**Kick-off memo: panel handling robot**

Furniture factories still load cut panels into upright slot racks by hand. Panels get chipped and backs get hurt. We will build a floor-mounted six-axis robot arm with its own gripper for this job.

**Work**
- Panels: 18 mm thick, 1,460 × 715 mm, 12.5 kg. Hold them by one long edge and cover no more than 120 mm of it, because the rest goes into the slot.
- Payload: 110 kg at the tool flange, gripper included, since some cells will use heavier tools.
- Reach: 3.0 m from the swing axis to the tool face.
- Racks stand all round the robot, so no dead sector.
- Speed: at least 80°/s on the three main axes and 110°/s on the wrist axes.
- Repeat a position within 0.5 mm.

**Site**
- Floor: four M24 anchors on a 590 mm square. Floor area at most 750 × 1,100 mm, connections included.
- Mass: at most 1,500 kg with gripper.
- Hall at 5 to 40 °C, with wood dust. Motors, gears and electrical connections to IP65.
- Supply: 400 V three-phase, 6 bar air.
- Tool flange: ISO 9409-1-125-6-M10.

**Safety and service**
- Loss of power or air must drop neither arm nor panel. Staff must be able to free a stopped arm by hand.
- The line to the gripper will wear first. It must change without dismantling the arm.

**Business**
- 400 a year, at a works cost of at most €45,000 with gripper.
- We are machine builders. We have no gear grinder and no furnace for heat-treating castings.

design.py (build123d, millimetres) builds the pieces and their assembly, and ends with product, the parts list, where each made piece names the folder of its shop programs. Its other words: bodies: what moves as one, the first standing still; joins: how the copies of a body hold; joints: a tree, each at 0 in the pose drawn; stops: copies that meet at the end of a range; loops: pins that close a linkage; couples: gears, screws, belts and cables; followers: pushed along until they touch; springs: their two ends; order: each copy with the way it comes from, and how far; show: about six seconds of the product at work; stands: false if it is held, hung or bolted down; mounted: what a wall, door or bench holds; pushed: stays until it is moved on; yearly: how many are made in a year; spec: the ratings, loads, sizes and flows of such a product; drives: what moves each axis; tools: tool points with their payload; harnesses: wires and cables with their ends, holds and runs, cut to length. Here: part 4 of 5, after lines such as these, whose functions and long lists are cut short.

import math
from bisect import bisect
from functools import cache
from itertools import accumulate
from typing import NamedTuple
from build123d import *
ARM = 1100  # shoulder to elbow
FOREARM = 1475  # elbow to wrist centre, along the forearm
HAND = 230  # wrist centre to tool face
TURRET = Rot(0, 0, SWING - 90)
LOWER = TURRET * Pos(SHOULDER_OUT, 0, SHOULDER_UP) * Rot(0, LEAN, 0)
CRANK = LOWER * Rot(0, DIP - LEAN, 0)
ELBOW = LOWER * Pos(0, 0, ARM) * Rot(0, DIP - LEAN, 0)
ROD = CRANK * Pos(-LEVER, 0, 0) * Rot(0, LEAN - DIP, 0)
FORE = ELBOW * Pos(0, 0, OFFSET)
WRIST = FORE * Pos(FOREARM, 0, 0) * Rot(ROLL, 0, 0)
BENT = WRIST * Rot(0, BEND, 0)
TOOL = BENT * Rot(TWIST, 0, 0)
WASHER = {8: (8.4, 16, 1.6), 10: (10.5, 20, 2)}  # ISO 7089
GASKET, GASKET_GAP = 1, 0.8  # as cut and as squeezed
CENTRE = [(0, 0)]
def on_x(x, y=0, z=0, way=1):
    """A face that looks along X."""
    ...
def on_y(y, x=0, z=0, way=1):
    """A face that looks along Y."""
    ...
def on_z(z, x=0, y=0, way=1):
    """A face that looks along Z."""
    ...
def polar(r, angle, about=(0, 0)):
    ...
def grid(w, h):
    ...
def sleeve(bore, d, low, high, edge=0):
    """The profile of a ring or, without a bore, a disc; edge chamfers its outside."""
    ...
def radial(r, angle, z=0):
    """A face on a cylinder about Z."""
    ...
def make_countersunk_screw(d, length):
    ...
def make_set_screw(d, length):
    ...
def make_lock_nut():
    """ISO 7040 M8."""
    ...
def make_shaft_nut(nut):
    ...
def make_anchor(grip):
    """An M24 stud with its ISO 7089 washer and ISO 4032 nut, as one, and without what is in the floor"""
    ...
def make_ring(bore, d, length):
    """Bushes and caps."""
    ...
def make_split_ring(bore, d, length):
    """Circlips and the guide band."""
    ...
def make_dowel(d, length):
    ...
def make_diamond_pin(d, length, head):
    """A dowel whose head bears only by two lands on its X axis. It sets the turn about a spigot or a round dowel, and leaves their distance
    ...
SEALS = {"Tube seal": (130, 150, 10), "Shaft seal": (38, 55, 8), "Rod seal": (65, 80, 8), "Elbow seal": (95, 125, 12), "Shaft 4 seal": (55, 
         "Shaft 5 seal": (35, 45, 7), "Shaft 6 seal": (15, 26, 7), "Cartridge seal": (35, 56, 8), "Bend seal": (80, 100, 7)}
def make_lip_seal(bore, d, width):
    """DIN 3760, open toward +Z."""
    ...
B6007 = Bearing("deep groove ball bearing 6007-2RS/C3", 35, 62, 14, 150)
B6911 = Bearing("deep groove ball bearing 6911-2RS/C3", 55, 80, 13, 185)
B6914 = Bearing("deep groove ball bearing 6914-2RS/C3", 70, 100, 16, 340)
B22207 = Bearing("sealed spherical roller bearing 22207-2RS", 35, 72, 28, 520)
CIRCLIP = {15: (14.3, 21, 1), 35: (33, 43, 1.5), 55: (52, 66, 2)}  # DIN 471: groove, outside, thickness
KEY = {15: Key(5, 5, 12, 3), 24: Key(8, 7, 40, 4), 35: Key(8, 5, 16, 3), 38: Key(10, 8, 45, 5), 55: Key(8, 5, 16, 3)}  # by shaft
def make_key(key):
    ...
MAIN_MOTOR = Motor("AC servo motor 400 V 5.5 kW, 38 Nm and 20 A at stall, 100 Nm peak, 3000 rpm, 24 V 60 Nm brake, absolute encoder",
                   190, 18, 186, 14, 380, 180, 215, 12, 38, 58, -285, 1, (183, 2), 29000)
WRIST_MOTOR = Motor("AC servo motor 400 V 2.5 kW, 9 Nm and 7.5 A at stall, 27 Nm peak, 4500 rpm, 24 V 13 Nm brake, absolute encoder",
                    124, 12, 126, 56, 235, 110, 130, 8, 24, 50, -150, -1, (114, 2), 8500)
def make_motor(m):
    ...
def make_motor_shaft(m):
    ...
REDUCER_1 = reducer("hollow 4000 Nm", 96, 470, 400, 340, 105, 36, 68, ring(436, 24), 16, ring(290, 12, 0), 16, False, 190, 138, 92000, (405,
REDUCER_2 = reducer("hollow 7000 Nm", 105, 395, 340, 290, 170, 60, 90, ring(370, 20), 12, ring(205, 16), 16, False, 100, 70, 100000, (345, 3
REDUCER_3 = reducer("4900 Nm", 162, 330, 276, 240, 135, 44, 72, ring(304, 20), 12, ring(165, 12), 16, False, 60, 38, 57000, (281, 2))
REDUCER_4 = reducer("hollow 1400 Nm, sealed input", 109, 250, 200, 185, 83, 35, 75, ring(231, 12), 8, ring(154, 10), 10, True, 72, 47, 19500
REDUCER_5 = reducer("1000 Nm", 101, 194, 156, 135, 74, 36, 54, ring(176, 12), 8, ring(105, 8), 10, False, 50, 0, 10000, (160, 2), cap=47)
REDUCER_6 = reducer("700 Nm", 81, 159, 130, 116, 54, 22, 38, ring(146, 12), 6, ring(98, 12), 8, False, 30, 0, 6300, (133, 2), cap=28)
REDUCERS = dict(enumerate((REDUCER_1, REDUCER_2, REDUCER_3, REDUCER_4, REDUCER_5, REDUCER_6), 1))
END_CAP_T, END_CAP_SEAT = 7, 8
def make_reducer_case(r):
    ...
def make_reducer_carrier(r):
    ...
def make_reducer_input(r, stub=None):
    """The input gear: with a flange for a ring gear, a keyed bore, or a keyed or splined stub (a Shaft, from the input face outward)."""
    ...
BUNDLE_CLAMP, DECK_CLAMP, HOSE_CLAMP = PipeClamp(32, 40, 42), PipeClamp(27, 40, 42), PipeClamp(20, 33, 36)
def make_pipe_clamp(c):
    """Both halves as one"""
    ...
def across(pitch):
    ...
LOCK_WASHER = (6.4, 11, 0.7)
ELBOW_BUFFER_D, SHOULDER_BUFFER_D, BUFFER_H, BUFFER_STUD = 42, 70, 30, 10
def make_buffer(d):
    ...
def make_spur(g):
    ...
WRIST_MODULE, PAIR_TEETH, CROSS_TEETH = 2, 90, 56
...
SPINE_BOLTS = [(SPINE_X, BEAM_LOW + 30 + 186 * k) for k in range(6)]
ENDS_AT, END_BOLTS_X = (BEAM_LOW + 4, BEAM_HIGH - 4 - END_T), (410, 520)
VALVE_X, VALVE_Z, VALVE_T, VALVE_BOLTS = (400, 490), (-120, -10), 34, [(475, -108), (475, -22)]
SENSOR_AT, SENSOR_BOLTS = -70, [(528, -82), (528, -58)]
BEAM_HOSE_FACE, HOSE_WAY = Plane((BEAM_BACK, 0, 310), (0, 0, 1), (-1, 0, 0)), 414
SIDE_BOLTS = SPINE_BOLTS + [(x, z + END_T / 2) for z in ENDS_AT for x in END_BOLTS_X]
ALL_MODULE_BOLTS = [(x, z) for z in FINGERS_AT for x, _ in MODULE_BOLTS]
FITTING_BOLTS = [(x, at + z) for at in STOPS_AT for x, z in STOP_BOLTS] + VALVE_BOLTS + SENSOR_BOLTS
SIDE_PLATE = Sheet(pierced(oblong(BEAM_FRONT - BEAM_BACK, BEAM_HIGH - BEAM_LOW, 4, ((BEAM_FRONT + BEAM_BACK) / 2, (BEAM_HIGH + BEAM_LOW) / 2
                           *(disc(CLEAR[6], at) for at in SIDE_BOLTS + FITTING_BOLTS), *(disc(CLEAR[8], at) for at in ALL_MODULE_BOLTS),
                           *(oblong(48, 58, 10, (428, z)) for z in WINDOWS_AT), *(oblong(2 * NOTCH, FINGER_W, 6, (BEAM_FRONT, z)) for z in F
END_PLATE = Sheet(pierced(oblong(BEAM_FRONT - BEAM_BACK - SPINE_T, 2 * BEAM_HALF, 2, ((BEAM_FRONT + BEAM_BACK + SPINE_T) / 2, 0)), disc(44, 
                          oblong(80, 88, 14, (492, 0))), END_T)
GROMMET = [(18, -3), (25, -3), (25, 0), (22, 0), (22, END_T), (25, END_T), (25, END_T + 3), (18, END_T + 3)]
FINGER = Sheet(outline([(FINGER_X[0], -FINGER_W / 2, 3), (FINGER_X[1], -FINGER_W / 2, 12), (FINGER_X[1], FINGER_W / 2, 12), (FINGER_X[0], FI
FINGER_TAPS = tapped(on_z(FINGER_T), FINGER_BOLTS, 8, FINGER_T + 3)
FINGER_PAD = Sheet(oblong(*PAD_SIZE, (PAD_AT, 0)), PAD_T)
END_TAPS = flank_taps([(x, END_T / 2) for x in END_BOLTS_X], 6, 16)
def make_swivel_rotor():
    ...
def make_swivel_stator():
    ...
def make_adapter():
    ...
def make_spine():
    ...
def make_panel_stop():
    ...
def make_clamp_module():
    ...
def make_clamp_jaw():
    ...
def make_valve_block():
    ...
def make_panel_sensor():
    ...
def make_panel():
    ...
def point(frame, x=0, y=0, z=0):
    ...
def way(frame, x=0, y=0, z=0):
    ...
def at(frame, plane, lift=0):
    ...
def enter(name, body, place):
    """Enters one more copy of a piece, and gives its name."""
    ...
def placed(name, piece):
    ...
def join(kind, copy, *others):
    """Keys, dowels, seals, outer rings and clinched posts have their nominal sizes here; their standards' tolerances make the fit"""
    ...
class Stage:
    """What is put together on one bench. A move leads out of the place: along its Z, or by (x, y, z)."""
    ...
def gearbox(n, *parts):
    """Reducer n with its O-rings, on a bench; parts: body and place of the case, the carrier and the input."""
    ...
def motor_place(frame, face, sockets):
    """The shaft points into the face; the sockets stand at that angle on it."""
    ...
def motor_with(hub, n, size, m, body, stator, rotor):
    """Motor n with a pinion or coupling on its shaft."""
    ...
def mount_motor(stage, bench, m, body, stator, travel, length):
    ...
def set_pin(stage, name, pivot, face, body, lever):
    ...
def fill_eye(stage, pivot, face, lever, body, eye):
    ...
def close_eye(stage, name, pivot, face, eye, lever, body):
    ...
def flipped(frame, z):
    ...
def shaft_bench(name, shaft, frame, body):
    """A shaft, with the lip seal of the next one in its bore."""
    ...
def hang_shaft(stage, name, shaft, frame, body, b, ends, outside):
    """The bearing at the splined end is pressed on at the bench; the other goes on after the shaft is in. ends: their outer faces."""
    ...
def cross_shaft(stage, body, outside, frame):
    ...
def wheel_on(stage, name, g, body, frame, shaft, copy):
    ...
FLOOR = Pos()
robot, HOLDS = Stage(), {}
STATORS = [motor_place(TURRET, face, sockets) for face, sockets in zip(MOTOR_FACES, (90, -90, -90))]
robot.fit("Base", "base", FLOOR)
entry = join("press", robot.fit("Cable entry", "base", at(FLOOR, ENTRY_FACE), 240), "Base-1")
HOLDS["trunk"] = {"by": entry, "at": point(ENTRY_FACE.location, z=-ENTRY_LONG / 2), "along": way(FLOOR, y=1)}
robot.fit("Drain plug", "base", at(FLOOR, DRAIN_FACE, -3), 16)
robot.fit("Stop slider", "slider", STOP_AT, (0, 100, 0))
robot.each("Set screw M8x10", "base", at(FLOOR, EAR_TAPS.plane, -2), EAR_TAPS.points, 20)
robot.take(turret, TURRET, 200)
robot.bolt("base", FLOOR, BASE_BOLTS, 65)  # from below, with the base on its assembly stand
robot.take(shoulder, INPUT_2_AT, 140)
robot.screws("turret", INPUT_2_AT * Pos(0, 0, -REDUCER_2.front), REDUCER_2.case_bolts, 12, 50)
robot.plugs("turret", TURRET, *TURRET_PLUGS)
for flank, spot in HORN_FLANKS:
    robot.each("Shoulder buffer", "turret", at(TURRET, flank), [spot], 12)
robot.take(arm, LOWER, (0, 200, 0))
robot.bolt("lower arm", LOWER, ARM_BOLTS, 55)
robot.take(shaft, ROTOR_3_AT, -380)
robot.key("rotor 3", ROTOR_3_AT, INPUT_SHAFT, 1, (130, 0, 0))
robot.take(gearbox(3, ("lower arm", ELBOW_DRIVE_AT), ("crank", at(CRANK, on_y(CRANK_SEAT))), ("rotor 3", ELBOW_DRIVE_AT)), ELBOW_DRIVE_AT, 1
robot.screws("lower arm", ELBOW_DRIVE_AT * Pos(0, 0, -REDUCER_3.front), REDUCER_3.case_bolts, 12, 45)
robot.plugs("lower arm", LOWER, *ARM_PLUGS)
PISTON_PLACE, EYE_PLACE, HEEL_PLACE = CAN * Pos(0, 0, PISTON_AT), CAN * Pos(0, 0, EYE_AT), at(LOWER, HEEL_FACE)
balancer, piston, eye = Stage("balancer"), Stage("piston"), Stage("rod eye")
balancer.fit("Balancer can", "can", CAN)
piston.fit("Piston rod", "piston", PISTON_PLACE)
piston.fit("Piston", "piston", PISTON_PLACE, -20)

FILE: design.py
piston.screws("piston", at(PISTON_PLACE, on_z(PISTON[0][1], way=-1)), CENTRE, 16, 50)
piston.fit("Guide band", "piston", PISTON_PLACE * Pos(0, 0, BAND_AT), -30)
piston.fit("Spring guide", "piston", PISTON_PLACE, PISTON_ROD_LONG + STUD_LONG)
for holes in GUIDE_HOLES:
    piston.bolt("piston", PISTON_PLACE, holes, 12)
balancer.take(piston, CAN, -900)
balancer.fit("Can lid", "can", CAN, -40)
balancer.fit("Breather", "can", at(CAN, LID_VENT.plane), 14)
for face in LID_FACES:
    balancer.screws("can", at(CAN, face), CENTRE, 6, 20)
eye.fit("Rod eye", "piston", EYE_PLACE)
eye.bearing(B22207, "lower arm", "piston", HEEL_PLACE * Pos(0, 0, HEEL_GAP), -40, "Rod eye-1")
balancer.take(eye, CAN, 50)
join("glue", "Rod eye-1", "Piston rod-1")  # a thread, secured with high-strength locker
for side, (_, y) in zip(("left", "right"), across(BRACKET_SPAN)):
    bracket, place = Stage(f"{side} bracket"), at(TURRET, on_y(BALANCER_Y + y + BRACKET_T / 2, TRUNNION_X, TRUNNION_Z, -1))
    join("press", bracket.fit("Trunnion bracket", "turret", place), bracket.fit("Trunnion bush", "turret", place, 30))
    balancer.take(bracket, TURRET, (0, y / 3, 0))
balancer.fit("Heel spacer", "lower arm", HEEL_PLACE, -20)
robot.take(balancer, TURRET, (0, 0, 20), (-300, 0, 0))
robot.screws("turret", at(TURRET, SHELF_FACE, BRACKET_FOOT), grid(BRACKET_BOLTS, BRACKET_SPAN), 12, 50)
robot.fit("Heel pin", "lower arm", HEEL_PLACE, -100)
robot.fit("Heel washer", "lower arm", HEEL_PLACE, 8)
robot.fit("Countersunk screw M8x25", "lower arm", HEEL_PLACE * Pos(0, 0, HEEL_STACK + HEEL_WASHER_T), 27)

# Upper arm
ALONG = at(FORE, on_x(0))
upper = Stage("upper arm")
upper.fit("Elbow housing", "forearm", ELBOW)
ROD_PINS = {"crank": at(CRANK, CRANK_PIN), "forearm": at(ELBOW, LEVER_PIN)}
set_pin(upper, "Elbow pin", ELBOW_PIVOT, at(ELBOW, ELBOW_PIN), "forearm", "Elbow housing-1")
set_pin(upper, "Rod pin", ROD_PIVOT, ROD_PINS["forearm"], "forearm", "Elbow housing-1")
upper.fit("Vent cap", "forearm", at(ELBOW, BOSS_VENT.plane), 14)
upper.seal("Shaft 4 seal", "forearm", flipped(ALONG, 12 - CASE_WALL), -40, "Elbow housing-1")
hub = shaft_bench("Hub shaft 4", HUB_4, ALONG, "shaft 4")
hub.clip("shaft 4", ALONG, HUB_4.d, HUB_4.clips[2], -50)
for z in HUB_4_BEARINGS:
    hub.bearing(B6911, "shaft 4", "forearm", ALONG * Pos(0, 0, z), 80, "Hub shaft 4-1")
hub.clip("shaft 4", ALONG, HUB_4.d, HUB_4.clips[1], 60)
upper.take(hub, ALONG, 80)
upper.clip("shaft 4", ALONG, HUB_4.d, HUB_4.clips[3], -30)
for n, hub, outer in ((4, HUB_4, None), (5, HUB_5, HUB_4), (6, HUB_6, HUB_5)):
    if outer:
        hang_shaft(upper, f"Hub shaft {n}", hub, ALONG, f"shaft {n}", outer.nested, (outer.low, outer.high), f"shaft {n - 1}")
    upper.key(f"shaft {n}", ALONG, hub, 0, (-110, 0, 0))
    wheel_on(upper, f"Wheel {n}", WHEELS[n], f"shaft {n}", ALONG, hub, f"Hub shaft {n}-1")

for n in (6, 5, 4):
    tube = Stage(f"drive tube {n}")
    copy = tube.fit(f"Drive tube {n}", f"shaft {n}", ALONG)
    for place in (ALONG * Pos(0, 0, TUBES[n].low), flipped(ALONG, TUBES[n].high)):
        join("weld", tube.fit(f"Spline sleeve {n}", f"shaft {n}", place, -SLEEVE_LONG - 2), copy)
    upper.take(tube, ALONG, 1200)
upper.fit("Forearm", "forearm", FORE, (1220, 0, 0))
upper.bolt_sideways("forearm", FORE, ROOT_HOLES, 10, 45)
PIN_PAIR = ("Dowel 8x20", "Diamond pin 8x20")  # the lands stand square to the line between the two
for name, spot in zip(PIN_PAIR, CASE_DOWELS):
    join("press", upper.fit(name, "forearm", at(ELBOW, CASE_REAR, -12) * Pos(*spot) * Rot(0, 0, sum(DOWEL_ANGLES) / 2), 20), "Elbow housing-1")
PLATE_AT = FORE * Pos(-GASKET_GAP, 0, 0)
upper.gasket("Motor plate gasket", "forearm", at(ELBOW, CASE_REAR))
upper.fit("Motor plate", "forearm", PLATE_AT, (-30, 0, 0))
upper.bolt("forearm", PLATE_AT, PLATE_HOLES, 30)
upper.plugs("forearm", PLATE_AT, PLATE_PLUGS)
fill_eye(robot, ELBOW_PIVOT, at(ELBOW, ELBOW_PIN), "forearm", "lower arm", "Lower arm-1")
robot.take(upper, ELBOW, (0, -ELBOW_PIVOT.top, 0))
close_eye(robot, "Elbow", ELBOW_PIVOT, at(ELBOW, ELBOW_PIN), at(LOWER, on_y(LEVER_FACE, 0, ARM)), "forearm", "lower arm")
robot.fit("Elbow cover", "forearm", at(ELBOW, BOSS_FACE), 3, (0, -240, 0))
robot.screws("forearm", at(ELBOW, BOSS_FACE, BOSS_COVER.t), BOSS_BOLTS, 5, 12)
crank, rod = Stage("crank"), Stage("rod")
crank.fit("Crank", "crank", CRANK)
set_pin(crank, "Crank pin", CRANK_PIVOT, ROD_PINS["crank"], "crank", "Crank-1")
rod.fit("Parallel rod", "rod", ROD)
for lever, face in ROD_PINS.items():
    fill_eye(rod, ROD_PIVOT, face, lever, "rod", "Parallel rod-1")
crank.take(rod, ROD, (0, -110, 0))
close_eye(crank, "Rod", ROD_PIVOT, ROD_PINS["crank"], at(ROD, ROD_EYES[0]), "crank", "rod")
robot.take(crank, CRANK, (0, 110, 0))
robot.bolt("crank", CRANK, CRANK_BOLTS, 50)
robot.fit("Hub cap", "crank", at(CRANK, on_y(CRANK_OUT)), 20)
robot.screws("crank", at(CRANK, on_y(CRANK_OUT), HUB_CAP.t), HUB_CAP_BOLTS, 5, 12)
close_eye(robot, "Rod", ROD_PIVOT, ROD_PINS["forearm"], at(ROD, ROD_EYES[1]), "forearm", "rod")

# Wrist
APEX, NECK = ALONG * Pos(0, 0, FOREARM), at(WRIST, on_x(0))
ROLL_AT, BEND_FACE, FLANGE_FACE = APEX * Pos(0, 0, WRIST_SEAT), on_y(-BEND_SEAT, way=-1), on_x(FLANGE_SEAT)
MITRE_5 = meshed(at(WRIST, on_y(0)), LARGE_MITRE.teeth, APEX, LARGE_MITRE.teeth)
CROSS_A = meshed(at(WRIST, on_y(0, way=-1)), SMALL_MITRE.teeth, APEX, SMALL_MITRE.teeth)
CROSS_B = meshed(at(BENT, on_y(0, CROSS_CENTRES, way=-1)), CROSS_TEETH, CROSS_A, CROSS_TEETH)
MITRE_6 = meshed(at(BENT, on_x(CROSS_CENTRES, way=-1)), SMALL_MITRE.teeth, CROSS_B, SMALL_MITRE.teeth)


def mitre_drive(n, case, carrier, gear, apex, seat, mitre):
    """A wrist reducer. Its input stands on an anvil while the mitre gear is pressed on."""
    bench = gearbox(n, case, carrier, (f"input {n}", at(apex, on_z(-seat, way=-1))))
    bench.mitre(gear, mitre, f"input {n}", apex, f"Reducer {n} input-1")
    bench.seal(f"End cap {REDUCERS[n].cap}", carrier[0], carrier[1] * Pos(0, 0, -END_CAP_SEAT), 12, f"Reducer {n} carrier-1")
    return bench


wrist, cartridge, hand = Stage("wrist"), Stage("cartridge"), Stage("bend body")
wrist.fit("Wrist housing", "wrist", WRIST)
wrist.plugs("wrist", WRIST, *WRIST_PLUGS)
join("press", wrist.fit("Seal ring", "wrist", at(WRIST, SUPPORT_FACE, -B6914.width - SEAL_RING[2]), 40), "Wrist housing-1")
cross_shaft(wrist, "cross shaft A", "wrist", CROSS_A)
cartridge.fit("Cartridge", "wrist", NECK)
cartridge.seal("Cartridge seal", "wrist", NECK * Pos(0, 0, CARTRIDGE_ENDS[1] - seal_depth(B6007, "Cartridge seal")), 30, "Cartridge-1")
cartridge.o_ring("wrist", CARTRIDGE_RING, NECK * Pos(0, 0, CARTRIDGE_GROOVE[1] + CARTRIDGE_GROOVE[2] / 2), 190)
hang_shaft(cartridge, "Stub shaft 5", STUB_5, APEX, "shaft 5", B6007, CARTRIDGE_ENDS, "wrist")
cartridge.mitre("Large mitre gear", LARGE_MITRE, "shaft 5", APEX, "Stub shaft 5-1")
hang_shaft(cartridge, "Stub shaft 6", STUB_6, APEX, "shaft 6", STUB_5.nested, (STUB_5.low, STUB_5.high), "shaft 5")
cartridge.mitre("Small mitre gear", SMALL_MITRE, "shaft 6", APEX, "Stub shaft 6-1")
wrist.take(cartridge, NECK, -280)
wrist.bolt("wrist", NECK, CARTRIDGE_HOLES, 16)
wrist.take(mitre_drive(5, ("wrist", at(WRIST, BEND_FACE)), ("bend", at(BENT, BEND_FACE)), "Large mitre gear", MITRE_5, BEND_SEAT, LARGE_MITRE), MITRE_5, -70)
wrist.screws("wrist", at(WRIST, BEND_FACE, -REDUCER_5.front), REDUCER_5.case_bolts, 8, 35)
hand.fit("Bend body", "bend", BENT)
hand.plugs("bend", BENT, *BEND_PLUGS)
hand.seal("Bend seal", "bend", at(BENT, SUPPORT_FACE, -BEND_SEAL_DEEP), 60, "Bend body-1")
cross_shaft(hand, "cross shaft B", "bend", CROSS_B)
join("press", hand.fit("Sealing cap", "bend", at(BENT, on_y(-44, CROSS_CENTRES)), -60), "Bend body-1")
hand.take(mitre_drive(6, ("bend", at(BENT, FLANGE_FACE)), ("flange", at(TOOL, FLANGE_FACE)), "Small mitre gear", MITRE_6, FLANGE_SEAT - CROSS_CENTRES, SMALL_MITRE),
          MITRE_6, -60)
hand.screws("bend", at(BENT, FLANGE_FACE, -REDUCER_6.front), REDUCER_6.case_bolts, 6, 25)
for name, spot in zip(PIN_PAIR, YOKE_DOWELS):
    join("press", hand.fit(name, "bend", at(BENT, YOKE_FACE, -12) * Pos(*spot), 20), "Bend body-1")
wrist.take(hand, BENT, (0, 220, 0))
wrist.bearing(B6914, "wrist", "bend", at(BENT, SUPPORT_FACE, -B6914.width), 60, "Wrist housing-1")
for k, (body, frame) in enumerate((("cross shaft A", CROSS_A), ("cross shaft B", CROSS_B)), 1):
    wheel_on(wrist, "Cross wheel", CROSS_WHEEL, body, frame, CROSS_SHAFT, f"Cross shaft-{k}")
COVER_AT = BENT * Pos(0, GASKET_GAP, 0)
wrist.gasket("Cover gasket", "bend", at(BENT, on_y(DISH_RIM)))
wrist.fit("Wrist cover", "bend", COVER_AT, (0, 20, 0))
wrist.bolt("bend", COVER_AT, COVER_HOLES, 16)
wrist.plugs("bend", COVER_AT, COVER_PLUG)
wrist.fit("Drive arm", "bend", BENT, (0, -70, 0))
wrist.bolt("bend", BENT, DRIVE_HUB_HOLES, 30)
wrist.bolt("bend", BENT, DRIVE_END_HOLES, 80)
wrist.fit("Tool flange", "flange", at(TOOL, on_x(0)), 20)
wrist.bolt("flange", at(TOOL, on_x(0)), FLANGE_HOLES, 30)
wrist.take(gearbox(4, ("forearm", ROLL_AT), ("wrist", NECK * Pos(0, 0, WRIST_SEAT)), ("shaft 4", ROLL_AT)), ROLL_AT, -120)
wrist.bolt("wrist", NECK * Pos(0, 0, WRIST_SEAT), REDUCER_4.carrier_holes(), 90)
COLLAR_AT = ALONG * Pos(0, 0, FORE_END - COLLAR_BACK)
wrist.fit("Collar", "forearm", COLLAR_AT, -130)
for angle, z in COLLAR_SCREWS_AT:
    wrist.fit("Set screw M8x10", "forearm", at(COLLAR_AT, radial(REDUCER_4.flange / 2 + 10, angle, z)), 20)
robot.take(wrist, ALONG, 100)
robot.bolt_sideways("forearm", FORE, END_HOLES, 8, 45)
# The motors come last, so that the wheels can be turned through their openings until the splines enter
STATORS += [motor_place(PLATE_AT, face, sockets) for face, sockets in zip(WRIST_MOTOR_FACES, (0, 180, 0))]
for n, stator in zip(WHEELS, STATORS[3:]):
    drive = motor_with(f"Pinion {n}", n, "Wrist", WRIST_MOTOR, "forearm", stator, meshed(stator, PINIONS[n].teeth, ALONG, WHEELS[n].teeth))
    mount_motor(robot, drive, WRIST_MOTOR, "forearm", stator, 250, 25)

# Harness brackets and connector plate
BRACKET_AT, GUARD_AT, STAND_OFF_AT, PANEL = at(TURRET, DECK_SHEET), at(ELBOW, GUARD_SHEET), at(FORE, STAND_OFF_SHEET), at(FLOOR, BOX_FACE, GASKET_GAP + PANEL_T)
EARTHS = {"turret earth": robot.earth("turret", at(TURRET, TURRET_EARTH))}
robot.fit("Cable bracket", "turret", BRACKET_AT, 20)
robot.screws("turret", at(TURRET, on_z(DECK + SHEET_T)), DECK_BOLTS, 8, 20)
HOLDS["riser"] = robot.pipe_clamp("turret", at(BRACKET_AT, RISER_FACE), BUNDLE_CLAMP, 50)
HOLDS["deck"] = robot.pipe_clamp("turret", at(BRACKET_AT, DECK_CLAMP_FACE), DECK_CLAMP, 50)
TRAY_AT = TURRET * Pos(0, 0, SHELF)
robot.fit("Cable tray", "turret", TRAY_AT, 12, (0, 300, 0))
robot.screws("turret", TRAY_AT * Pos(0, 0, SHEET_T), SHELF_BOLTS, 8, 20)
HOLDS["shelf"], HOLDS["tray"] = (robot.pipe_clamp("turret", at(TRAY_AT, face), DECK_CLAMP, 50) for face in TRAY_FACES)
HOLDS["loop"] = robot.conduit_clamp("turret", at(TRAY_AT, LOOP_FACE), on_sheet=True)
HOLDS["arm low"], HOLDS["arm high"] = (robot.conduit_clamp("lower arm", at(LOWER, face)) for face in ARM_CLAMPS)
guard = Stage("elbow guard")
guard.fit("Elbow guard", "forearm", GUARD_AT)
EARTHS["arm earth"] = guard.earth("forearm", at(GUARD_AT, GUARD_EARTH))
robot.take(guard, GUARD_AT, 20)
robot.screws("forearm", GUARD_AT * Pos(0, 0, SHEET_T), GUARD_BOLTS, 10, 20)
HOLDS["guard"] = robot.conduit_clamp("forearm", at(GUARD_AT, GUARD_CLAMP_FACE), on_sheet=True)
HOLDS["hose"] = robot.pipe_clamp("forearm", at(FORE, HOSE_FACE), HOSE_CLAMP, 45)
robot.fit("Hose stand-off", "forearm", STAND_OFF_AT, 20)
robot.screws("forearm", at(FORE, STAND_OFF_FACE, SHEET_T), STAND_OFF_BOLTS, 8, 16)
BAR_AT = STAND_OFF_AT * STAND_OFF.fold * Pos(0, BAR_BOLTS[0][1], SHEET_T)
robot.fit("Hose bar", "forearm", BAR_AT, 20)
robot.screws("forearm", at(BAR_AT, BAR_TAPS.plane, SHEET_T), BAR_TAPS.points, 6, 20)
plate = Stage("connector plate")
plate.fit("Connector plate", "base", PANEL * Pos(0, 0, -PANEL_T))
for post in plate.each("Board post", "base", PANEL * Rot(180, 0, 0), [(x, -y) for x, y in BOARD_POSTS], -15):
    join("press", post, "Connector plate-1")
for name, (spot, _) in SOCKETS.items():
    plate.each(name, "base", PANEL, [spot], 30)
plate.screws("base", PANEL * Pos(0, 0, 4), SOCKET_BOLTS, 4, 10)
plate.each("Release button", "base", PANEL, BUTTONS_AT, 40)
plate.fit("Button guard", "base", PANEL, 20)
plate.bolt("base", PANEL, BUTTON_GUARD_HOLES, 20)
plate.each("Key switch", "base", PANEL, [KEY_SWITCH_AT], 40)
plate.each("Cell holder", "base", PANEL, [CELL_AT], CELL_DEEP + 5)
plate.each("Air inlet", "base", PANEL, [AIR_INLET_AT], 40)
EARTHS["base earth"] = plate.earth("base", at(PANEL, on_z(-PANEL_T, *EARTH_AT, -1)))
SCREEN_SCREW, SCREEN_FACE = plate.earth("base", at(PANEL, on_z(-PANEL_T, *SCREEN_EARTH_AT, -1)))
BOARD_PLACE = at(PANEL, on_z(-BOARD_GAP, *BOARD_AT, -1))
plate.fit("Brake board", "base", BOARD_PLACE, 40)
plate.screws("base", BOARD_PLACE * Pos(0, 0, BOARD_T), BOARD_BOLTS, 3, 8)

# Gripper
join("press", robot.each("Diamond pin 10x20", "flange", at(TOOL, on_x(HAND - 10)), FLANGE_DOWEL, 20)[0], "Tool flange-1")
FORK_AT = at(BENT, FORK_FACE)
robot.fit("Swivel fork", "bend", FORK_AT, 20)
robot.screws("bend", FORK_AT * Pos(0, 0, SHEET_T), FORK_BOLTS, 6, 16)
HOLDS["fork"] = robot.pipe_clamp("bend", FORK_AT * Pos(FORK_CLAMP_AT, 0, SHEET_T) * Rot(0, 0, -90), HOSE_CLAMP, 50)
robot.put([enter("Swivel rotor", "flange", TOOL), enter("Swivel stator", "bend", BENT)], TOOL, (40, 0, 0))
join("press", robot.each("Diamond pin 10x20", "flange", at(TOOL, on_x(ADAPTER_SEAT - 10)), FLANGE_DOWEL, 20)[0], "Swivel rotor-1")
robot.fit("Adapter", "flange", TOOL, (30, 0, 0))
robot.bolt("flange", TOOL, ADAPTER_HOLES, 90)
robot.fit("Spine", "flange", TOOL, (30, 0, 0))
robot.screws("flange", at(TOOL, on_x(BEAM_BACK + SPINE_T)), ADAPTER_BOLTS, 10, 35)
HOLDS["beam"] = robot.pipe_clamp("flange", at(TOOL, BEAM_HOSE_FACE), HOSE_CLAMP, 45)


def flank_screws(stage, side, points, d, length):
    stage.screws("flange", at(TOOL, on_y(side * (BEAM_HALF + SIDE_T), way=side)), [(x, -side * z) for x, z in points], d, length)


beam = Stage("beam")
beam.fit("Side plate", "flange", at(TOOL, on_y(-BEAM_HALF, way=-1)))
for z in ENDS_AT:
    beam.fit("End plate", "flange", TOOL * Pos(0, 0, z), (0, 30, 0))
beam.fit("Grommet", "flange", TOOL * Pos(HOSE_WAY, 0, ENDS_AT[1]), 20)
for n, z in enumerate(FINGERS_AT, 1):
    clamp, place = Stage(f"clamp {n}"), TOOL * Pos(0, 0, z)
    clamp.put([enter("Clamp module", "flange", place), enter("Clamp jaw", f"jaw {n}", place)], place)
    for side, body in ((-1, "flange"), (1, f"jaw {n}")):
        face, finger = at(place, on_y(side * FINGER_IN, way=side)), Stage(f"finger of {body} at clamp {n}")
        join("glue", finger.fit("Finger", body, face), finger.fit("Finger pad", body, face * Pos(0, 0, -PAD_T), -10))
        clamp.take(finger, face, (60, 0, 0))
        clamp.screws(body, face * Pos(0, 0, FINGER_T + JAW_T), FINGER_BOLTS, 8, 25)
    beam.take(clamp, place, (0, 30, 0))
for z in STOPS_AT:
    beam.fit("Panel stop", "flange", TOOL * Pos(0, 0, z), (0, 150, 0))
beam.fit("Valve block", "flange", TOOL, (0, 150, 0))
beam.fit("Panel sensor", "flange", TOOL, (0, 150, 0))
flank_screws(beam, -1, SIDE_BOLTS[len(SPINE_BOLTS):] + FITTING_BOLTS, 6, 20)
flank_screws(beam, -1, ALL_MODULE_BOLTS, 8, 16)
robot.take(beam, TOOL, (40, 0, 0))
flank_screws(robot, -1, SPINE_BOLTS, 6, 20)
robot.fit("Side plate", "flange", at(TOOL, on_y(BEAM_HALF + SIDE_T, way=-1)), -30)
flank_screws(robot, 1, SIDE_BOLTS, 6, 20)
flank_screws(robot, 1, ALL_MODULE_BOLTS, 8, 16)
robot.gasket("Box gasket", "base", at(FLOOR, BOX_FACE))
robot.take(plate, PANEL, 60)
robot.screws("base", PANEL, PLATE_BOLTS, 6, 16)
robot.fit("Floor pan", "base", at(FLOOR, PAN_FACE), 20)
robot.screws("base", at(FLOOR, PAN_FACE, FLOOR_PAN.t), PAN_BOLTS, 6, 12)
ANCHOR_COPIES = [robot.fit("Anchor", "base", Pos(x, y, ANCHOR_GRIP), ANCHOR_GRIP + 5, (x, y, 0)) for x, y in ANCHORS]
robot.fit("Panel", "flange", TOOL, (120, 0, 0))


# ---------------------------------------------------------------- wiring
# The cabinet, with six drives and the two-channel stop circuit that cuts them and the brake line, plugs into the two base sockets.
# 400 V: drives, socket 1, a screened power cable to each motor: 20 A at stall to motors 1 to 3, 7.5 A to motors 4 to 6, up to three times that
# for seconds.
# Earth: socket 1, a core to each motor, and a wire each to the base, the turret and the upper arm.
# Screens: each braid is clamped all round in its M23 plug at the motor, and again, bared, in the cable entry, whose strap goes to a screw of its own on the connector plate.
# Their drain wires go on to the cabinet: those of the power cables by socket 1, those of the signal cables by the board's screen planes, which its eight
# posts earth, and the screen of the data cable to socket 2.
# 24 V, 4.9 A, and the release line, each fused at 8 A in the cabinet: socket 2, board J7. The release line feeds each brake (1 A and 0.6 A)
# through a 2 A fuse on the board and the motor's signal cable. A button does so only while the other hand holds the key switch turned.
# With the mains off, a 7 Ah battery in the cabinet can be switched to the 24 V, but never to the release line.
# 5 V, 0.3 A from the board's converter, and 3.4 V from the cell in the plate (three years without power): the encoders, in the same cables;
# their data go from J7 to socket 2 in six screened twisted pairs.
# 24 V, 0.3 A on a 1 A fuse of its own, and a field bus: socket 2, a plug at the elbow, tool cable, swivel, valve block, and from there the panel sensor
# and the jaw switches. Air: 6 bar, the same way.

BRAKE_AMPS = (1, 1, 1, 0.6, 0.6, 0.6)
HEADERS = {**{f"J{n}": (x, 18) for n, x in enumerate((-75, -50, -14, 14, 50, 75), 1)}, "J7": (12, -20), "J8": (-80, -20), "J9": (-98, 2)}
CONTROL_NETS = [net for pole in "PN" for net in ("RELEASE", "+24V", "GND", *(f"DATA{n}{pole}" for n in range(1, 7)), "SCREEN")]
BUTTON_NETS = ["ARMED"] * 6 + [f"FEED{n}" for n in range(1, 7)]
KEY_AND_CELL_NETS = ("KEY", "ARMED", "CELL", "GND")
CORE_COLOURS, DRAIN = ("white", "brown", "green", "yellow", "grey", "pink", "blue", "red", "black", "violet", "grey-pink", "red-blue"), "clear"


def motor_nets(n):
    return "+5V", "GND", f"DATA{n}P", f"DATA{n}N", "VBAT", "GND", f"BRAKE{n}", "GND", "SCREEN"


def end(copy, by, frame, spot, out, row=(1, 0, 0), **more):
    return {"on": copy, "by": by, "at": point(frame, *spot), "out": way(frame, *out), "row": way(frame, *row), **more}


def hold(frame, spot, along, **more):
    return {"at": point(frame, *spot), "along": way(frame, *Vector(along).normalized()), **more}


def led(frame, *spots):
    return [point(frame, *spot) for spot in spots]


def swing_turn(r, z):
    return [(*polar(share * r, angle), z + rise) for share, angle, rise in ((0.8, 130, 20), (1, 180, 0), (1, 230, 0), (1, 280, 0), (0.85, 330, 0), (0.4, 370, 35))]


def cable(kind, start, finish, nets, amps, colours=CORE_COLOURS, first=0):
    return {"kind": kind, "from": start, "to": finish,
            "cores": [[net, str(first + k), str(k), colour, load] for k, (net, colour, load) in enumerate(zip(nets, colours, amps), 1)]}


def hose(d, bore, start, finish):
    return {"kind": f"PU hose {d}x{bore}", "d": d, "from": start, "to": finish}


MOTOR_ENDS, MOTOR_CABLES = {}, []
for n, stator in enumerate(STATORS, 1):
    copy, m, mm2, amps = (f"Main motor-{n}", MAIN_MOTOR, 6, 20) if n < 4 else (f"Wrist motor-{n - 3}", WRIST_MOTOR, 1.5, 7.5)
    for use, socket, pins in zip(("power", "signal"), m.sockets(), (6, 12)):
        MOTOR_ENDS[f"{use} {n}"] = end(copy, f"M23 {pins}", stator, socket, (0, 0, m.looks), keyed="by pin count and lead length")
    MOTOR_ENDS[f"power {n}"].update(mm2=mm2, amps=30)
    MOTOR_CABLES += [
        cable(f"4x{mm2} screened robot cable", "socket 1", f"power {n}", (f"U{n}", f"V{n}", f"W{n}", "PE", "SCREEN"), (amps, amps, amps, 0, 0),
              ("brown", "black", "grey", "green-yellow", DRAIN + " 1.5 mm2"), 5 * (n - 1)),
        cable("8x0.34 screened twisted-pair robot cable", f"J{n}", f"signal {n}", motor_nets(n), [0.05] * 6 + [BRAKE_AMPS[n - 1]] * 2 + [0], (*CORE_COLOURS[:8], DRAIN))]
DATA_PINS = sorted((net, k) for k, net in enumerate(CONTROL_NETS, 1) if "DATA" in net)
DATA_CABLE = {"kind": "12x0.14 screened twisted-pair cable", "from": "socket 2", "to": "J7",
              "cores": [*([net, str(k), str(k), colour, 0.02] for (net, k), colour in zip(DATA_PINS, CORE_COLOURS)), ["SCREEN", *[str(len(CONTROL_NETS))] * 2, DRAIN, 0]]}


def tool_plug(by, y, out, mate):
    """The tool line wears fastest, and is unplugged under the wrist motors."""
    return {"body": "forearm", "by": by, "at": point(FORE, -215, y, -172), "out": way(FORE, x=out), "row": way(FORE, y=1), "mates": mate}


def tool_cable(start, finish, first=0):
    return cable("4x0.34 twisted-pair robot cable", start, finish, ("TOOL24V", "TOOL0V", "BUSH", "BUSL"), (0.3, 0.3, 0.02, 0.02), first=first)


DOWN, ON_BAR, TOOL_HOLDS = (0, 0, -1), BAR_SIDE + 9.5, {name: HOLDS.pop(name) for name in ("hose", "fork")}
BEAM_HOLD = HOLDS.pop("beam")
ARM_HARNESS = {
    "name": "Arm",
    "after": "@beam",
    "ends": {
        **MOTOR_ENDS,
        **{f"J{n}": {"board": "Brake board-1", "ref": f"J{n}", "keyed": "by label and lead length"} for n in range(1, 8)},
        # the sockets take crimp contacts, in several rows
        "socket 1": end("Power socket-1", "ferrule", PANEL, (*POWER_AT, -SOCKET_DEEP), DOWN, pitch=3.3, amps=40),
        "socket 2": end("Signal socket-1", "ferrule", PANEL, (*SIGNAL_AT, -SOCKET_DEEP), DOWN, pitch=2.5, amps=10),
        **{name: end(screw, "ring M6", face, (0, 0, 0), (0, 1, 0), (0, 0, 1)) for name, (screw, face) in EARTHS.items()},
        "air": end("Air inlet-1", "fitting", PANEL, (*AIR_INLET_AT, -BUTTON_DEEP), DOWN),
        "tool air": tool_plug("fitting", 5, -1, "Tool line.air"),
        "tool bus": tool_plug("M12 4", -25, -1, "Tool line.bus"),
    },
    "holds": {
        **HOLDS,
        "box": hold(FLOOR, (0, 312, 105), (0, -1, 0.2)),
        "control": hold(PANEL, (*SIGNAL_AT, -62), DOWN),
        "motors": hold(TURRET, (70, -110, 660), (1, -0.5, 0)),
        "elbow": hold(FORE, (-260, 195, -80), (-1, 0, 0)),
        "wrist motors": hold(FORE, (-365, 200, -75), (-1, 0, 0)),
        "outlet": hold(FORE, (-365, 60, -175), (0.3, -1, -0.1)),
    },
    "runs": [
        *([f"J{n}", length, "box"] for n, length in enumerate((185, 175, 170, 170, 175, 185), 1)),
        {"via": ["socket 1", 350, *led(FLOOR, (-65, 490, 70)), "box"], "cover": "ties"},
        ["socket 2", 35, "control"],
        ["J7", 160, *led(PANEL, (20, 10, -95)), "control"],
        ["control", 290, *led(FLOOR, (25, 480, 75)), "box"],
        ["air", 360, *led(FLOOR, (95, 490, 80)), "box"],
        ["base earth", 210, *led(PANEL, (125, -25, -40), (85, 20, -100)), "control"],
        ["box", 58, "trunk"],
        # both bundles lie in a loose turn round axis 1, which opens and closes with the swing; they rise through the tube in braid
        {"via": ["trunk", 1500, *led(FLOOR, *swing_turn(230, 45)), *led(TURRET, (-22, -16, 430)), "riser"], "cover": "braid"},
        {"via": ["riser", 255, *led(TURRET, (-10, -35, 620)), "motors"], "cover": "ties"},
        ["riser", 200, "power 1"], ["riser", 210, "signal 1"],
        ["riser", 355, *led(TURRET, (-45, -75, 560), (-120, -60, 530), (-150, 20, 490)), "turret earth"],
        ["motors", 240, "power 2"], ["motors", 210, "signal 2"], ["motors", 475, "power 3"], ["motors", 430, "signal 3"],
        {"via": ["trunk", 1400, *led(FLOOR, *swing_turn(175, 95)), *led(TURRET, (8, 24, 450), (-50, 55, 540)), "deck"], "cover": "braid"},
        {"via": ["deck", 180, "shelf", 265, *led(TURRET, (-275, 330, 425)), "tray", 250, "loop"], "cover": "braid"},
        {"via": ["loop", 1120, *led(TURRET, (170, 485, 470), (380, 490, 620), (540, 490, 900)), *led(LOWER, (80, 515, 370)), "arm low", 300, "arm high", 840,
                 *led(LOWER, (44, 565, 980), (34, 620, 1150), (24, 470, 1280)), "guard"], "cover": "grey conduit 50"},
        {"via": ["guard", 205, "elbow"], "cover": "ties"},
        ["elbow", 107, "wrist motors"], ["elbow", 110, "arm earth"],
        *(["wrist motors", length, *led(FORE, *spots), plug] for plug, length, spots in (
            ("power 4", 350, [(-470, 200, 0)]), ("signal 4", 230, [(-430, 175, -25)]),
            ("power 5", 510, [(-460, 110, -50), (-460, -70, -10)]), ("signal 5", 530, [(-470, 110, -35), (-470, -70, 25)]),
            ("power 6", 235, [(-440, 140, -72)]), ("signal 6", 225, [(-440, 140, -98)]))),
        {"via": ["elbow", 235, *led(FORE, (-350, 140, -150)), "outlet"], "cover": "conduit 15"},
        ["outlet", 160, "tool air"], ["outlet", 150, "tool bus"],
    ],
    "wires": [*([net, f"socket 2.{k}", f"J7.{k}", "AWG18 " + ("blue" if net == "GND" else "red"), 2.5] for k, net in enumerate(CONTROL_NETS, 1) if net in CONTROL_NETS[:3]),
              *(["PE", f"socket 1.{k}", f"{name}.1", "4 mm2 flex green-yellow"] for k, name in enumerate(EARTHS, 31))],
    "cables": [*MOTOR_CABLES, DATA_CABLE, hose(6, 4, "air", "tool air"), tool_cable("socket 2", "tool bus", len(CONTROL_NETS))],
}

TOOL_HARNESS = {
    "name": "Tool line",
    "after": "@beam",
    "ends": {
        "air": tool_plug("fitting", 5, 1, "Arm.tool air"),
        "bus": tool_plug("M12 4", -25, 1, "Arm.tool bus"),
        "swivel air": end("Swivel stator-1", "fitting", BENT, STATOR_PORTS[0], DOWN),
        "swivel bus": end("Swivel stator-1", "M12 4", BENT, STATOR_PORTS[1], DOWN),
    },
    "holds": {
        **TOOL_HOLDS,
        "inlet": hold(FORE, (-70, -50, -165), (1, -0.3, 0.2)),
        "bar": hold(BAR_AT, (-45, 0, ON_BAR), (-1, 0.4, 0), tie="Hose bar-1"),
        "bar end": hold(BAR_AT, (BAR_ENDS[0] + 15, 0, ON_BAR), (-1, -0.8, 0), tie="Hose bar-1"),
        "swivel": hold(BENT, (165, -160, -130), (1, 0.4, -0.2)),
    },
    "runs": [
        ["air", 162, "inlet"], ["bus", 113, "inlet"],
        {"via": ["inlet", 535, *led(FORE, (90, -95, -70), (190, -70, 100)), "hose", 680,
                 *led(FORE, (470, 70, 150), (650, 135, 230), (770, 90, 290)), "bar", 143, "bar end", 1850,
                 *led(FORE, (1030, -280, 260), (1200, -300, 220), (1310, -280, 100), (1250, -240, -50), (1150, -150, -170), (1260, -60, -215)),
                 "fork", 160, "swivel"], "cover": "conduit 15"},
        ["swivel", 160, "swivel air"], ["swivel", 125, "swivel bus"],
    ],
    "cables": [hose(6, 4, "air", "swivel air"), tool_cable("bus", "swivel bus")],
}
GRIPPER_HARNESS = {
    "name": "Gripper line",
    "after": "@beam",
    "ends": {
        "air": end("Swivel rotor-1", "fitting", TOOL, ROTOR_PORTS[0], (0, 0, 1)),
        "bus": end("Swivel rotor-1", "M12 4", TOOL, ROTOR_PORTS[1], (0, 0, 1)),
        "valve air": end("Valve block-1", "fitting", TOOL, (412, -53, VALVE_Z[1]), (0, 0, 1)),
        "valve bus": end("Valve block-1", "M12 4", TOOL, (440, -53, VALVE_Z[1]), (0, 0, 1)),
    },
    "holds": {"rotor": hold(TOOL, (305, 0, 205), (0.6, 0, 1)), "beam": BEAM_HOLD, "valve": hold(TOOL, (410, -40, 170), DOWN)},
    "runs": [
        ["air", 135, "rotor"], ["bus", 95, "rotor"],
        {"via": ["rotor", 119, "beam"], "cover": "conduit 15"},
        {"via": ["beam", 460, *led(TOOL, (340, 0, 400), (378, 0, 445), (HOSE_WAY, 0, 400), (405, -15, 300)), "valve"], "cover": "braid"},
        ["valve", 185, "valve air"], ["valve", 150, "valve bus"],
    ],
    "cables": [hose(6, 4, "air", "valve air"), tool_cable("bus", "valve bus")],
}
BUTTON_HARNESS = {
    "name": "Release buttons",
    "after": "Brake board-1",
    "ends": {"J8": {"board": "Brake board-1", "ref": "J8"},
             **{f"button {n}": end(f"Release button-{n}", "solder", PANEL, (*spot, -BUTTON_DEEP), DOWN, pitch=5) for n, spot in enumerate(BUTTONS_AT, 1)}},
    "holds": {"fan": hold(PANEL, (-75, -12, -58), (0.3, 1, 0))},
    "runs": [{"via": ["J8", 35, "fan"], "cover": "ties"}, *(["fan", length, f"button {n}"] for n, length in enumerate((60, 42, 65, 100, 140, 185), 1))],
    "wires": [[BUTTON_NETS[n + 6 * k - 1], f"J8.{n + 6 * k}", f"button {n}.{k + 1}", f"AWG20 {colour}", amps]
              for n, amps in enumerate(BRAKE_AMPS, 1) for k, colour in enumerate(("red", "orange"))],
}
KEY_HARNESS = {
    "name": "Key switch and cell",
    "after": "Brake board-1",
    "ends": {"J9": {"board": "Brake board-1", "ref": "J9"}, "key": end("Key switch-1", "solder", PANEL, (*KEY_SWITCH_AT, -BUTTON_DEEP), DOWN, pitch=5),
             "cell": end("Cell holder-1", "solder", PANEL, (*CELL_AT, -CELL_DEEP), DOWN, pitch=8)},
    "runs": [["J9", 90, "key"], ["J9", 110, "cell"]],
    "wires": [[net, f"J9.{k}", pin, f"AWG20 {colour}", amps] for k, (net, pin, colour, amps) in
              enumerate(zip(KEY_AND_CELL_NETS, ("key.1", "key.2", "cell.1", "cell.2"), ("red", "orange", "yellow", "blue"), (4.8, 4.8, 0.01, 0.01)), 1)],
}
SCREEN_HARNESS = {
    "name": "Screen strap",
    "after": "@beam",
    "ends": {"entry": end(entry, "lead", ENTRY_FACE.location, (ENTRY_D / 2 + 6, 0, CABLE_ENTRY[-1][1]), (0, 0, 1)),
             "plate": end(SCREEN_SCREW, "ring M6", SCREEN_FACE, (0, 0, 0), (0, 1, 0), (0, 0, 1))},
    "runs": [["entry", 240, *led(FLOOR, (110, 370, 140)), "plate"]],
    "wires": [["SCREEN", "entry.1", "plate.1", "6 mm2 flex black"]],
}


def branch(name, port, by, unit, length, spots, line):
    """One hose or lead inside the beam, from a port of the valve block."""
    return {"name": name, "after": "@beam", "runs": [["port", length, *led(TOOL, *spots), "unit"]], "cables": [line],
            "ends": {"port": end("Valve block-1", by, TOOL, (port[0], VALVE_T - BEAM_HALF, port[1]), (0, 1, 0), keyed="by label"), "unit": unit}}


SENSOR_LEAD = {"kind": "sensor cable", "d": 3, "from": "port", "to": "unit", "amps": 0.03}
HARNESSES = [ARM_HARNESS, TOOL_HARNESS, GRIPPER_HARNESS, BUTTON_HARNESS, KEY_HARNESS, SCREEN_HARNESS,
             branch("Panel sensor", (465, SENSOR_AT), "M8 3", end("Panel sensor-1", "lead", TOOL, (526, 10, SENSOR_AT), (0, 1, 0)), 105, [], SENSOR_LEAD)]
for n, (z, length) in enumerate(zip(FINGERS_AT, (435, 315, 155, 260, 380, 505)), 1):
    port = VALVE_Z[1] - 16 * n
    HARNESSES += [branch(f"{name} {n}", (x, port), by, end(f"Clamp module-{n}", finish, TOOL, (MODULE_X[0], y, z), (-1, 0, 0), (0, 1, 0)), length, [(400, y, (port + z) / 2)], line)
                  for name, x, by, finish, y, line in (("Clamp air", 410, "fitting", "fitting", 10, hose(4, 2.5, "port", "unit")), ("Jaw switch", 432, "M8 3", "lead", 45, SENSOR_LEAD))]

if __name__ == "__main__":
    assembly = Compound(children=[
        *placed("Base", make_base()),  # Base
        *placed("Cable tube", make_turned(CABLE_TUBE)),  # Cable tube
        *placed("Floor pan", make_sheet(FLOOR_PAN)),  # Floor pan
        *placed("Turret", make_turret()),  # Turret
        *placed("Stop slider", make_stop_slider()),  # Stop slider
        *placed("Stop bar", make_turned(STOP_BAR)),  # Stop bar
        *placed("Ring gear", make_spur(RING_GEAR)),  # Ring gear
        *placed("Main pinion", make_spur(MAIN_PINION)),  # Main pinion
        *placed("Main pinion washer", make_turned(MAIN_MOTOR.end_washer())),  # Main pinion washer
        *placed("Coupling", make_coupling()),  # Coupling
        *placed("Input shaft", make_shaft(INPUT_SHAFT)),  # Input shaft
        *placed("Lower arm", make_lower_arm()),  # Lower arm
        *placed("Crank", make_crank()),  # Crank
        *placed("Hub cap", make_sheet(HUB_CAP)),  # Hub cap
        *placed("Parallel rod", make_rod()),  # Parallel rod
        *placed("Rod pin", make_pin(ROD_PIVOT)),  # Rod pin
        *placed("Crank pin", make_pin(CRANK_PIVOT)),  # Crank pin
        *placed("Pin spacer", make_turned(ROD_PIVOT.spacer())),  # Pin spacer
        *placed("Rod cap", make_grooved(ROD_PIVOT.cap(), *ROD_PIVOT.cap_groove(), ROD_PIVOT.cap_holes())),  # Rod cap
        *placed("Elbow pin", make_pin(ELBOW_PIVOT)),  # Elbow pin
        *placed("Elbow cap", make_grooved(ELBOW_PIVOT.cap(), *ELBOW_PIVOT.cap_groove(), ELBOW_PIVOT.cap_holes())),  # Elbow cap
        *placed("Balancer can", make_turned(sleeve(CAN_BORE, CAN_D, CAN_REAR, CAN_FRONT), *CAN_SEATS, *CAN_HOLES)),  # Balancer can
        *placed("Can head", make_turned(CAN_HEAD)),  # Can head
        *placed("Can lid", make_turned(CAN_LID, *LID_TAPS)),  # Can lid
        *placed("Trunnion", make_turned(TRUNNION)),  # Trunnion
        *placed("Balancer spring", make_spring(OUTER_SPRING)),  # Balancer spring
        *placed("Inner spring", make_spring(INNER_SPRING)),  # Inner spring
        *placed("Piston", make_grooved(PISTON, BAND_D, BAND_AT, BAND_WIDE, PISTON_VENTS, *GUIDE_TAPS)),  # Piston
        *placed("Spring guide", make_turned(SPRING_GUIDE, *GUIDE_HOLES)),  # Spring guide
        *placed("Piston rod", make_grooved(PISTON_ROD, STUD_RELIEF[0], PISTON_ROD_LONG, STUD_RELIEF[1], PISTON_ROD_TAP)),  # Piston rod
        *placed("Rod eye", make_rod_eye()),  # Rod eye
        *placed("Heel pin", make_turned(HEEL_PIN, HEEL_TAP)),  # Heel pin
        *placed("Heel washer", make_turned(HEEL_WASHER)),  # Heel washer
        *placed("Heel spacer", make_turned(HEEL_SPACER)),  # Heel spacer
        *placed("Trunnion bracket", make_trunnion_bracket()),  # Trunnion bracket
        *placed("Elbow housing", make_elbow_housing()),  # Elbow housing
        *placed("Elbow cover", make_sheet(BOSS_COVER)),  # Elbow cover
        *placed("Motor plate", make_motor_plate()),  # Motor plate
        *placed("Pinion 4", make_spur(PINIONS[4])),  # Pinion 4
        *placed("Pinion 5", make_spur(PINIONS[5])),  # Pinion 5
        *placed("Pinion 6", make_spur(PINIONS[6])),  # Pinion 6
        *placed("Wrist pinion washer", make_turned(WRIST_MOTOR.end_washer())),  # Wrist pinion washer
        *placed("Wheel 4", make_spur(WHEELS[4])),  # Wheel 4
        *placed("Wheel 5", make_spur(WHEELS[5])),  # Wheel 5
        *placed("Wheel 6", make_spur(WHEELS[6])),  # Wheel 6
        *placed("Hub shaft 4", make_shaft(HUB_4)),  # Hub shaft 4
        *placed("Hub shaft 5", make_shaft(HUB_5)),  # Hub shaft 5
        *placed("Hub shaft 6", make_shaft(HUB_6)),  # Hub shaft 6
        *placed("Drive tube 4", make_drive_tube(TUBES[4])),  # Drive tube 4
        *placed("Spline sleeve 4", make_spline_sleeve(TUBES[4])),  # Spline sleeve 4
        *placed("Drive tube 5", make_drive_tube(TUBES[5])),  # Drive tube 5
        *placed("Spline sleeve 5", make_spline_sleeve(TUBES[5])),  # Spline sleeve 5
        *placed("Drive tube 6", make_drive_tube(TUBES[6])),  # Drive tube 6
        *placed("Spline sleeve 6", make_spline_sleeve(TUBES[6])),  # Spline sleeve 6
        *placed("Forearm", make_forearm()),  # Forearm
        *placed("Collar", make_turned(BLACK_COLLAR, *COLLAR_TAPS)),  # Collar
        *placed("Wrist housing", make_wrist_housing()),  # Wrist housing
        *placed("Cartridge", make_grooved(cartridge_profile(), *CARTRIDGE_GROOVE, CARTRIDGE_HOLES)),  # Cartridge
        *placed("Stub shaft 5", make_shaft(STUB_5)),  # Stub shaft 5
        *placed("Stub shaft 6", make_shaft(STUB_6)),  # Stub shaft 6
        *placed("Cross shaft", make_shaft(CROSS_SHAFT)),  # Cross shaft
        *placed("Cross wheel", make_spur(CROSS_WHEEL)),  # Cross wheel
        *placed("Large mitre gear", make_mitre(LARGE_MITRE)),  # Large mitre gear
        *placed("Small mitre gear", make_mitre(SMALL_MITRE)),  # Small mitre gear
        *placed("Bend body", make_bend_body()),  # Bend body
        *placed("Wrist cover", make_wrist_cover()),  # Wrist cover
        *placed("Drive arm", make_drive_arm()),  # Drive arm
        *placed("Tool flange", make_turned(TOOL_FLANGE, *FLANGE_FEATURES, FLANGE_GAUGE)),  # Tool flange
        *placed("Conduit clamp half", make_clamp_half()),  # Conduit clamp half
        *placed("Cable bracket", make_sheet(CABLE_BRACKET, *CABLE_BRACKET_TAPS)),  # Cable bracket
        *placed("Cable tray", make_sheet(CABLE_TRAY, *TRAY_TAPS)),  # Cable tray
        *placed("Elbow guard", make_sheet(ELBOW_GUARD, GUARD_TAPS)),  # Elbow guard
        *placed("Hose stand-off", make_sheet(STAND_OFF)),  # Hose stand-off
        *placed("Hose bar", make_hose_bar()),  # Hose bar
        *placed("Swivel fork", make_sheet(SWIVEL_FORK)),  # Swivel fork
        *placed("Connector plate", make_sheet(CONNECTOR_PLATE, *CONNECTOR_TAPS)),  # Connector plate
        *placed("Button guard", make_sheet(BUTTON_GUARD, BUTTON_GUARD_HOLES)),  # Button guard
        *placed("Brake board", make_board()),  # Brake board
        *placed("Adapter", make_adapter()),  # Adapter
        *placed("Spine", make_spine()),  # Spine
        *placed("Side plate", make_sheet(SIDE_PLATE)),  # Side plate
        *placed("End plate", make_sheet(END_PLATE, *END_TAPS)),  # End plate
        *placed("Finger", make_sheet(FINGER, FINGER_TAPS)),  # Finger
        *placed("Finger pad", make_sheet(FINGER_PAD)),  # Finger pad
        *placed("Panel stop", make_panel_stop()),  # Panel stop
        *placed("Motor plate gasket", make_sheet(plate_gasket())),  # Motor plate gasket
        *placed("Cover gasket", make_sheet(COVER_GASKET)),  # Cover gasket
        *placed("Box gasket", make_sheet(BOX_GASKET)),  # Box gasket
        *placed("Main motor", make_motor(MAIN_MOTOR)),  # Main motor
        *placed("Main motor shaft", make_motor_shaft(MAIN_MOTOR)),  # Main motor shaft
        *placed("Wrist motor", make_motor(WRIST_MOTOR)),  # Wrist motor
        *placed("Wrist motor shaft", make_motor_shaft(WRIST_MOTOR)),  # Wrist motor shaft
        *placed("Tube seal", make_lip_seal(*SEALS["Tube seal"])),  # Tube seal
        *placed("Shaft seal", make_lip_seal(*SEALS["Shaft seal"])),  # Shaft seal
        *placed("Rod seal", make_lip_seal(*SEALS["Rod seal"])),  # Rod seal
        *placed("Elbow seal", make_lip_seal(*SEALS["Elbow seal"])),  # Elbow seal
        *placed("Shaft 4 seal", make_lip_seal(*SEALS["Shaft 4 seal"])),  # Shaft 4 seal
        *placed("Shaft 5 seal", make_lip_seal(*SEALS["Shaft 5 seal"])),  # Shaft 5 seal
        *placed("Shaft 6 seal", make_lip_seal(*SEALS["Shaft 6 seal"])),  # Shaft 6 seal
        *placed("Cartridge seal", make_lip_seal(*SEALS["Cartridge seal"])),  # Cartridge seal
        *placed("Bend seal", make_lip_seal(*SEALS["Bend seal"])),  # Bend seal
        *placed("Seal ring", make_ring(*SEAL_RING)),  # Seal ring
        *placed("Sealing cap", make_ring(0, 62, 8)),  # Sealing cap
        *placed("End cap 47", make_ring(0, REDUCER_5.cap, END_CAP_T)),  # End cap 47
        *placed("End cap 28", make_ring(0, REDUCER_6.cap, END_CAP_T)),  # End cap 28
        *placed("Rod bush", make_ring(PISTON_ROD_D + 0.08, 40, 30)),  # Rod bush
        *placed("Trunnion bush", make_ring(35, 39, BRACKET_T)),  # Trunnion bush
        *placed("Guide band", make_split_ring(BAND_D, CAN_BORE - 0.4, BAND_WIDE)),  # Guide band
        *placed("Buffer", make_buffer(ELBOW_BUFFER_D)),  # Buffer
        *placed("Shoulder buffer", make_buffer(SHOULDER_BUFFER_D)),  # Shoulder buffer
        *placed("Stop ring", make_ring(*STOP_RING)),  # Stop ring
        *placed("Pipe clamp 20", make_pipe_clamp(HOSE_CLAMP)),  # Pipe clamp 20
        *placed("Pipe clamp 27", make_pipe_clamp(DECK_CLAMP)),  # Pipe clamp 27
        *placed("Pipe clamp 32", make_pipe_clamp(BUNDLE_CLAMP)),  # Pipe clamp 32
        *placed("Cable entry", make_turned(CABLE_ENTRY)),  # Cable entry
        *placed("Power socket", make_socket(POWER_SPAN)),  # Power socket
        *placed("Signal socket", make_socket(SIGNAL_SPAN)),  # Signal socket
        *placed("Release button", make_panel_part(BUTTON_D, BUTTON_THREAD, 7, BUTTON_DEEP)),  # Release button
        *placed("Key switch", make_panel_part(BUTTON_D, BUTTON_THREAD, 10, BUTTON_DEEP)),  # Key switch
        *placed("Cell holder", make_panel_part(CELL_HOLDER_D, BUTTON_THREAD, 12, CELL_DEEP)),  # Cell holder
        *placed("Air inlet", make_panel_part(BUTTON_D, BUTTON_THREAD, 16, BUTTON_DEEP, 4)),  # Air inlet
        *placed("Board post", make_turned(sleeve(0, POST_D, 0, BOARD_GAP), POST_TAP)),  # Board post
        *placed("Swivel rotor", make_swivel_rotor()),  # Swivel rotor
        *placed("Swivel stator", make_swivel_stator()),  # Swivel stator
        *placed("Clamp module", make_clamp_module()),  # Clamp module
        *placed("Clamp jaw", make_clamp_jaw()),  # Clamp jaw
        *placed("Valve block", make_valve_block()),  # Valve block
        *placed("Panel sensor", make_panel_sensor()),  # Panel sensor
        *placed("Panel", make_panel()),  # Panel
        *placed("Key 5x5x12", make_key(KEY[15])),  # Key 5x5x12
        *placed("Key 8x5x16", make_key(KEY[35])),  # Key 8x5x16
        *placed("Key 10x8x45", make_key(KEY[38])),  # Key 10x8x45
        *placed("Circlip 15", make_split_ring(*CIRCLIP[15])),  # Circlip 15
        *placed("Circlip 35", make_split_ring(*CIRCLIP[35])),  # Circlip 35
        *placed("Circlip 55", make_split_ring(*CIRCLIP[55])),  # Circlip 55
        *placed("Dowel 8x20", make_dowel(8, 20)),  # Dowel 8x20
        *placed("Diamond pin 8x20", make_diamond_pin(8, 20, 8)),  # Diamond pin 8x20
        *placed("Diamond pin 10x20", make_diamond_pin(10, 20, 10)),  # Diamond pin 10x20
        *placed("Oil plug", make_set_screw(12, 10)),  # Oil plug
        *placed("Drain plug", make_set_screw(22, 10)),  # Drain plug
        *placed("Breather", make_panel_part(12, 8, 8, 9)),  # Breather
        *placed("Vent cap", make_turned(VENT_CAP)),  # Vent cap
        *placed("Grommet", make_turned(GROMMET)),  # Grommet
        *placed("Anchor", make_anchor(ANCHOR_GRIP)),  # Anchor
        *placed("Lock nut M8", make_lock_nut()),  # Lock nut M8
        *placed("Rod nut", make_shaft_nut(ROD_PIVOT.nut)),  # Rod nut
        *placed("Elbow nut", make_shaft_nut(ELBOW_PIVOT.nut)),  # Elbow nut
        *placed("Washer M8", make_ring(*WASHER[8])),  # Washer M8
        *placed("Washer M10", make_ring(*WASHER[10])),  # Washer M10
        *placed("Shim 15", make_ring(15.1, SHIM_D[15], SHIM)),  # Shim 15
        *placed("Shim 35", make_ring(35.1, SHIM_D[35], SHIM)),  # Shim 35
        *placed("Countersunk screw M8x25", make_countersunk_screw(8, 25)),  # Countersunk screw M8x25
        *placed("Countersunk screw M12x35", make_countersunk_screw(12, 35)),  # Countersunk screw M12x35
        *placed("Set screw M8x10", make_set_screw(8, 10)),  # Set screw M8x10
        *placed("Earth lock washer", make_ring(*LOCK_WASHER)),  # Earth lock washer
        *placed("Reducer 1 case", make_reducer_case(REDUCER_1)),  # Reducer 1 case
        *placed("Reducer 1 carrier", make_reducer_carrier(REDUCER_1)),  # Reducer 1 carrier
        *placed("Reducer 1 input", make_reducer_input(REDUCER_1)),  # Reducer 1 input
        *placed("Reducer 2 case", make_reducer_case(REDUCER_2)),  # Reducer 2 case
        *placed("Reducer 2 carrier", make_reducer_carrier(REDUCER_2)),  # Reducer 2 carrier
        *placed("Reducer 2 input", make_reducer_input(REDUCER_2)),  # Reducer 2 input
        *placed("Reducer 3 case", make_reducer_case(REDUCER_3)),  # Reducer 3 case
        *placed("Reducer 3 carrier", make_reducer_carrier(REDUCER_3)),  # Reducer 3 carrier
        *placed("Reducer 3 input", make_reducer_input(REDUCER_3)),  # Reducer 3 input
        *placed("Reducer 4 case", make_reducer_case(REDUCER_4)),  # Reducer 4 case
        *placed("Reducer 4 carrier", make_reducer_carrier(REDUCER_4)),  # Reducer 4 carrier
        *placed("Reducer 4 input", make_reducer_input(REDUCER_4, INPUT_4)),  # Reducer 4 input
        *placed("Reducer 5 case", make_reducer_case(REDUCER_5)),  # Reducer 5 case
        *placed("Reducer 5 carrier", make_reducer_carrier(REDUCER_5)),  # Reducer 5 carrier
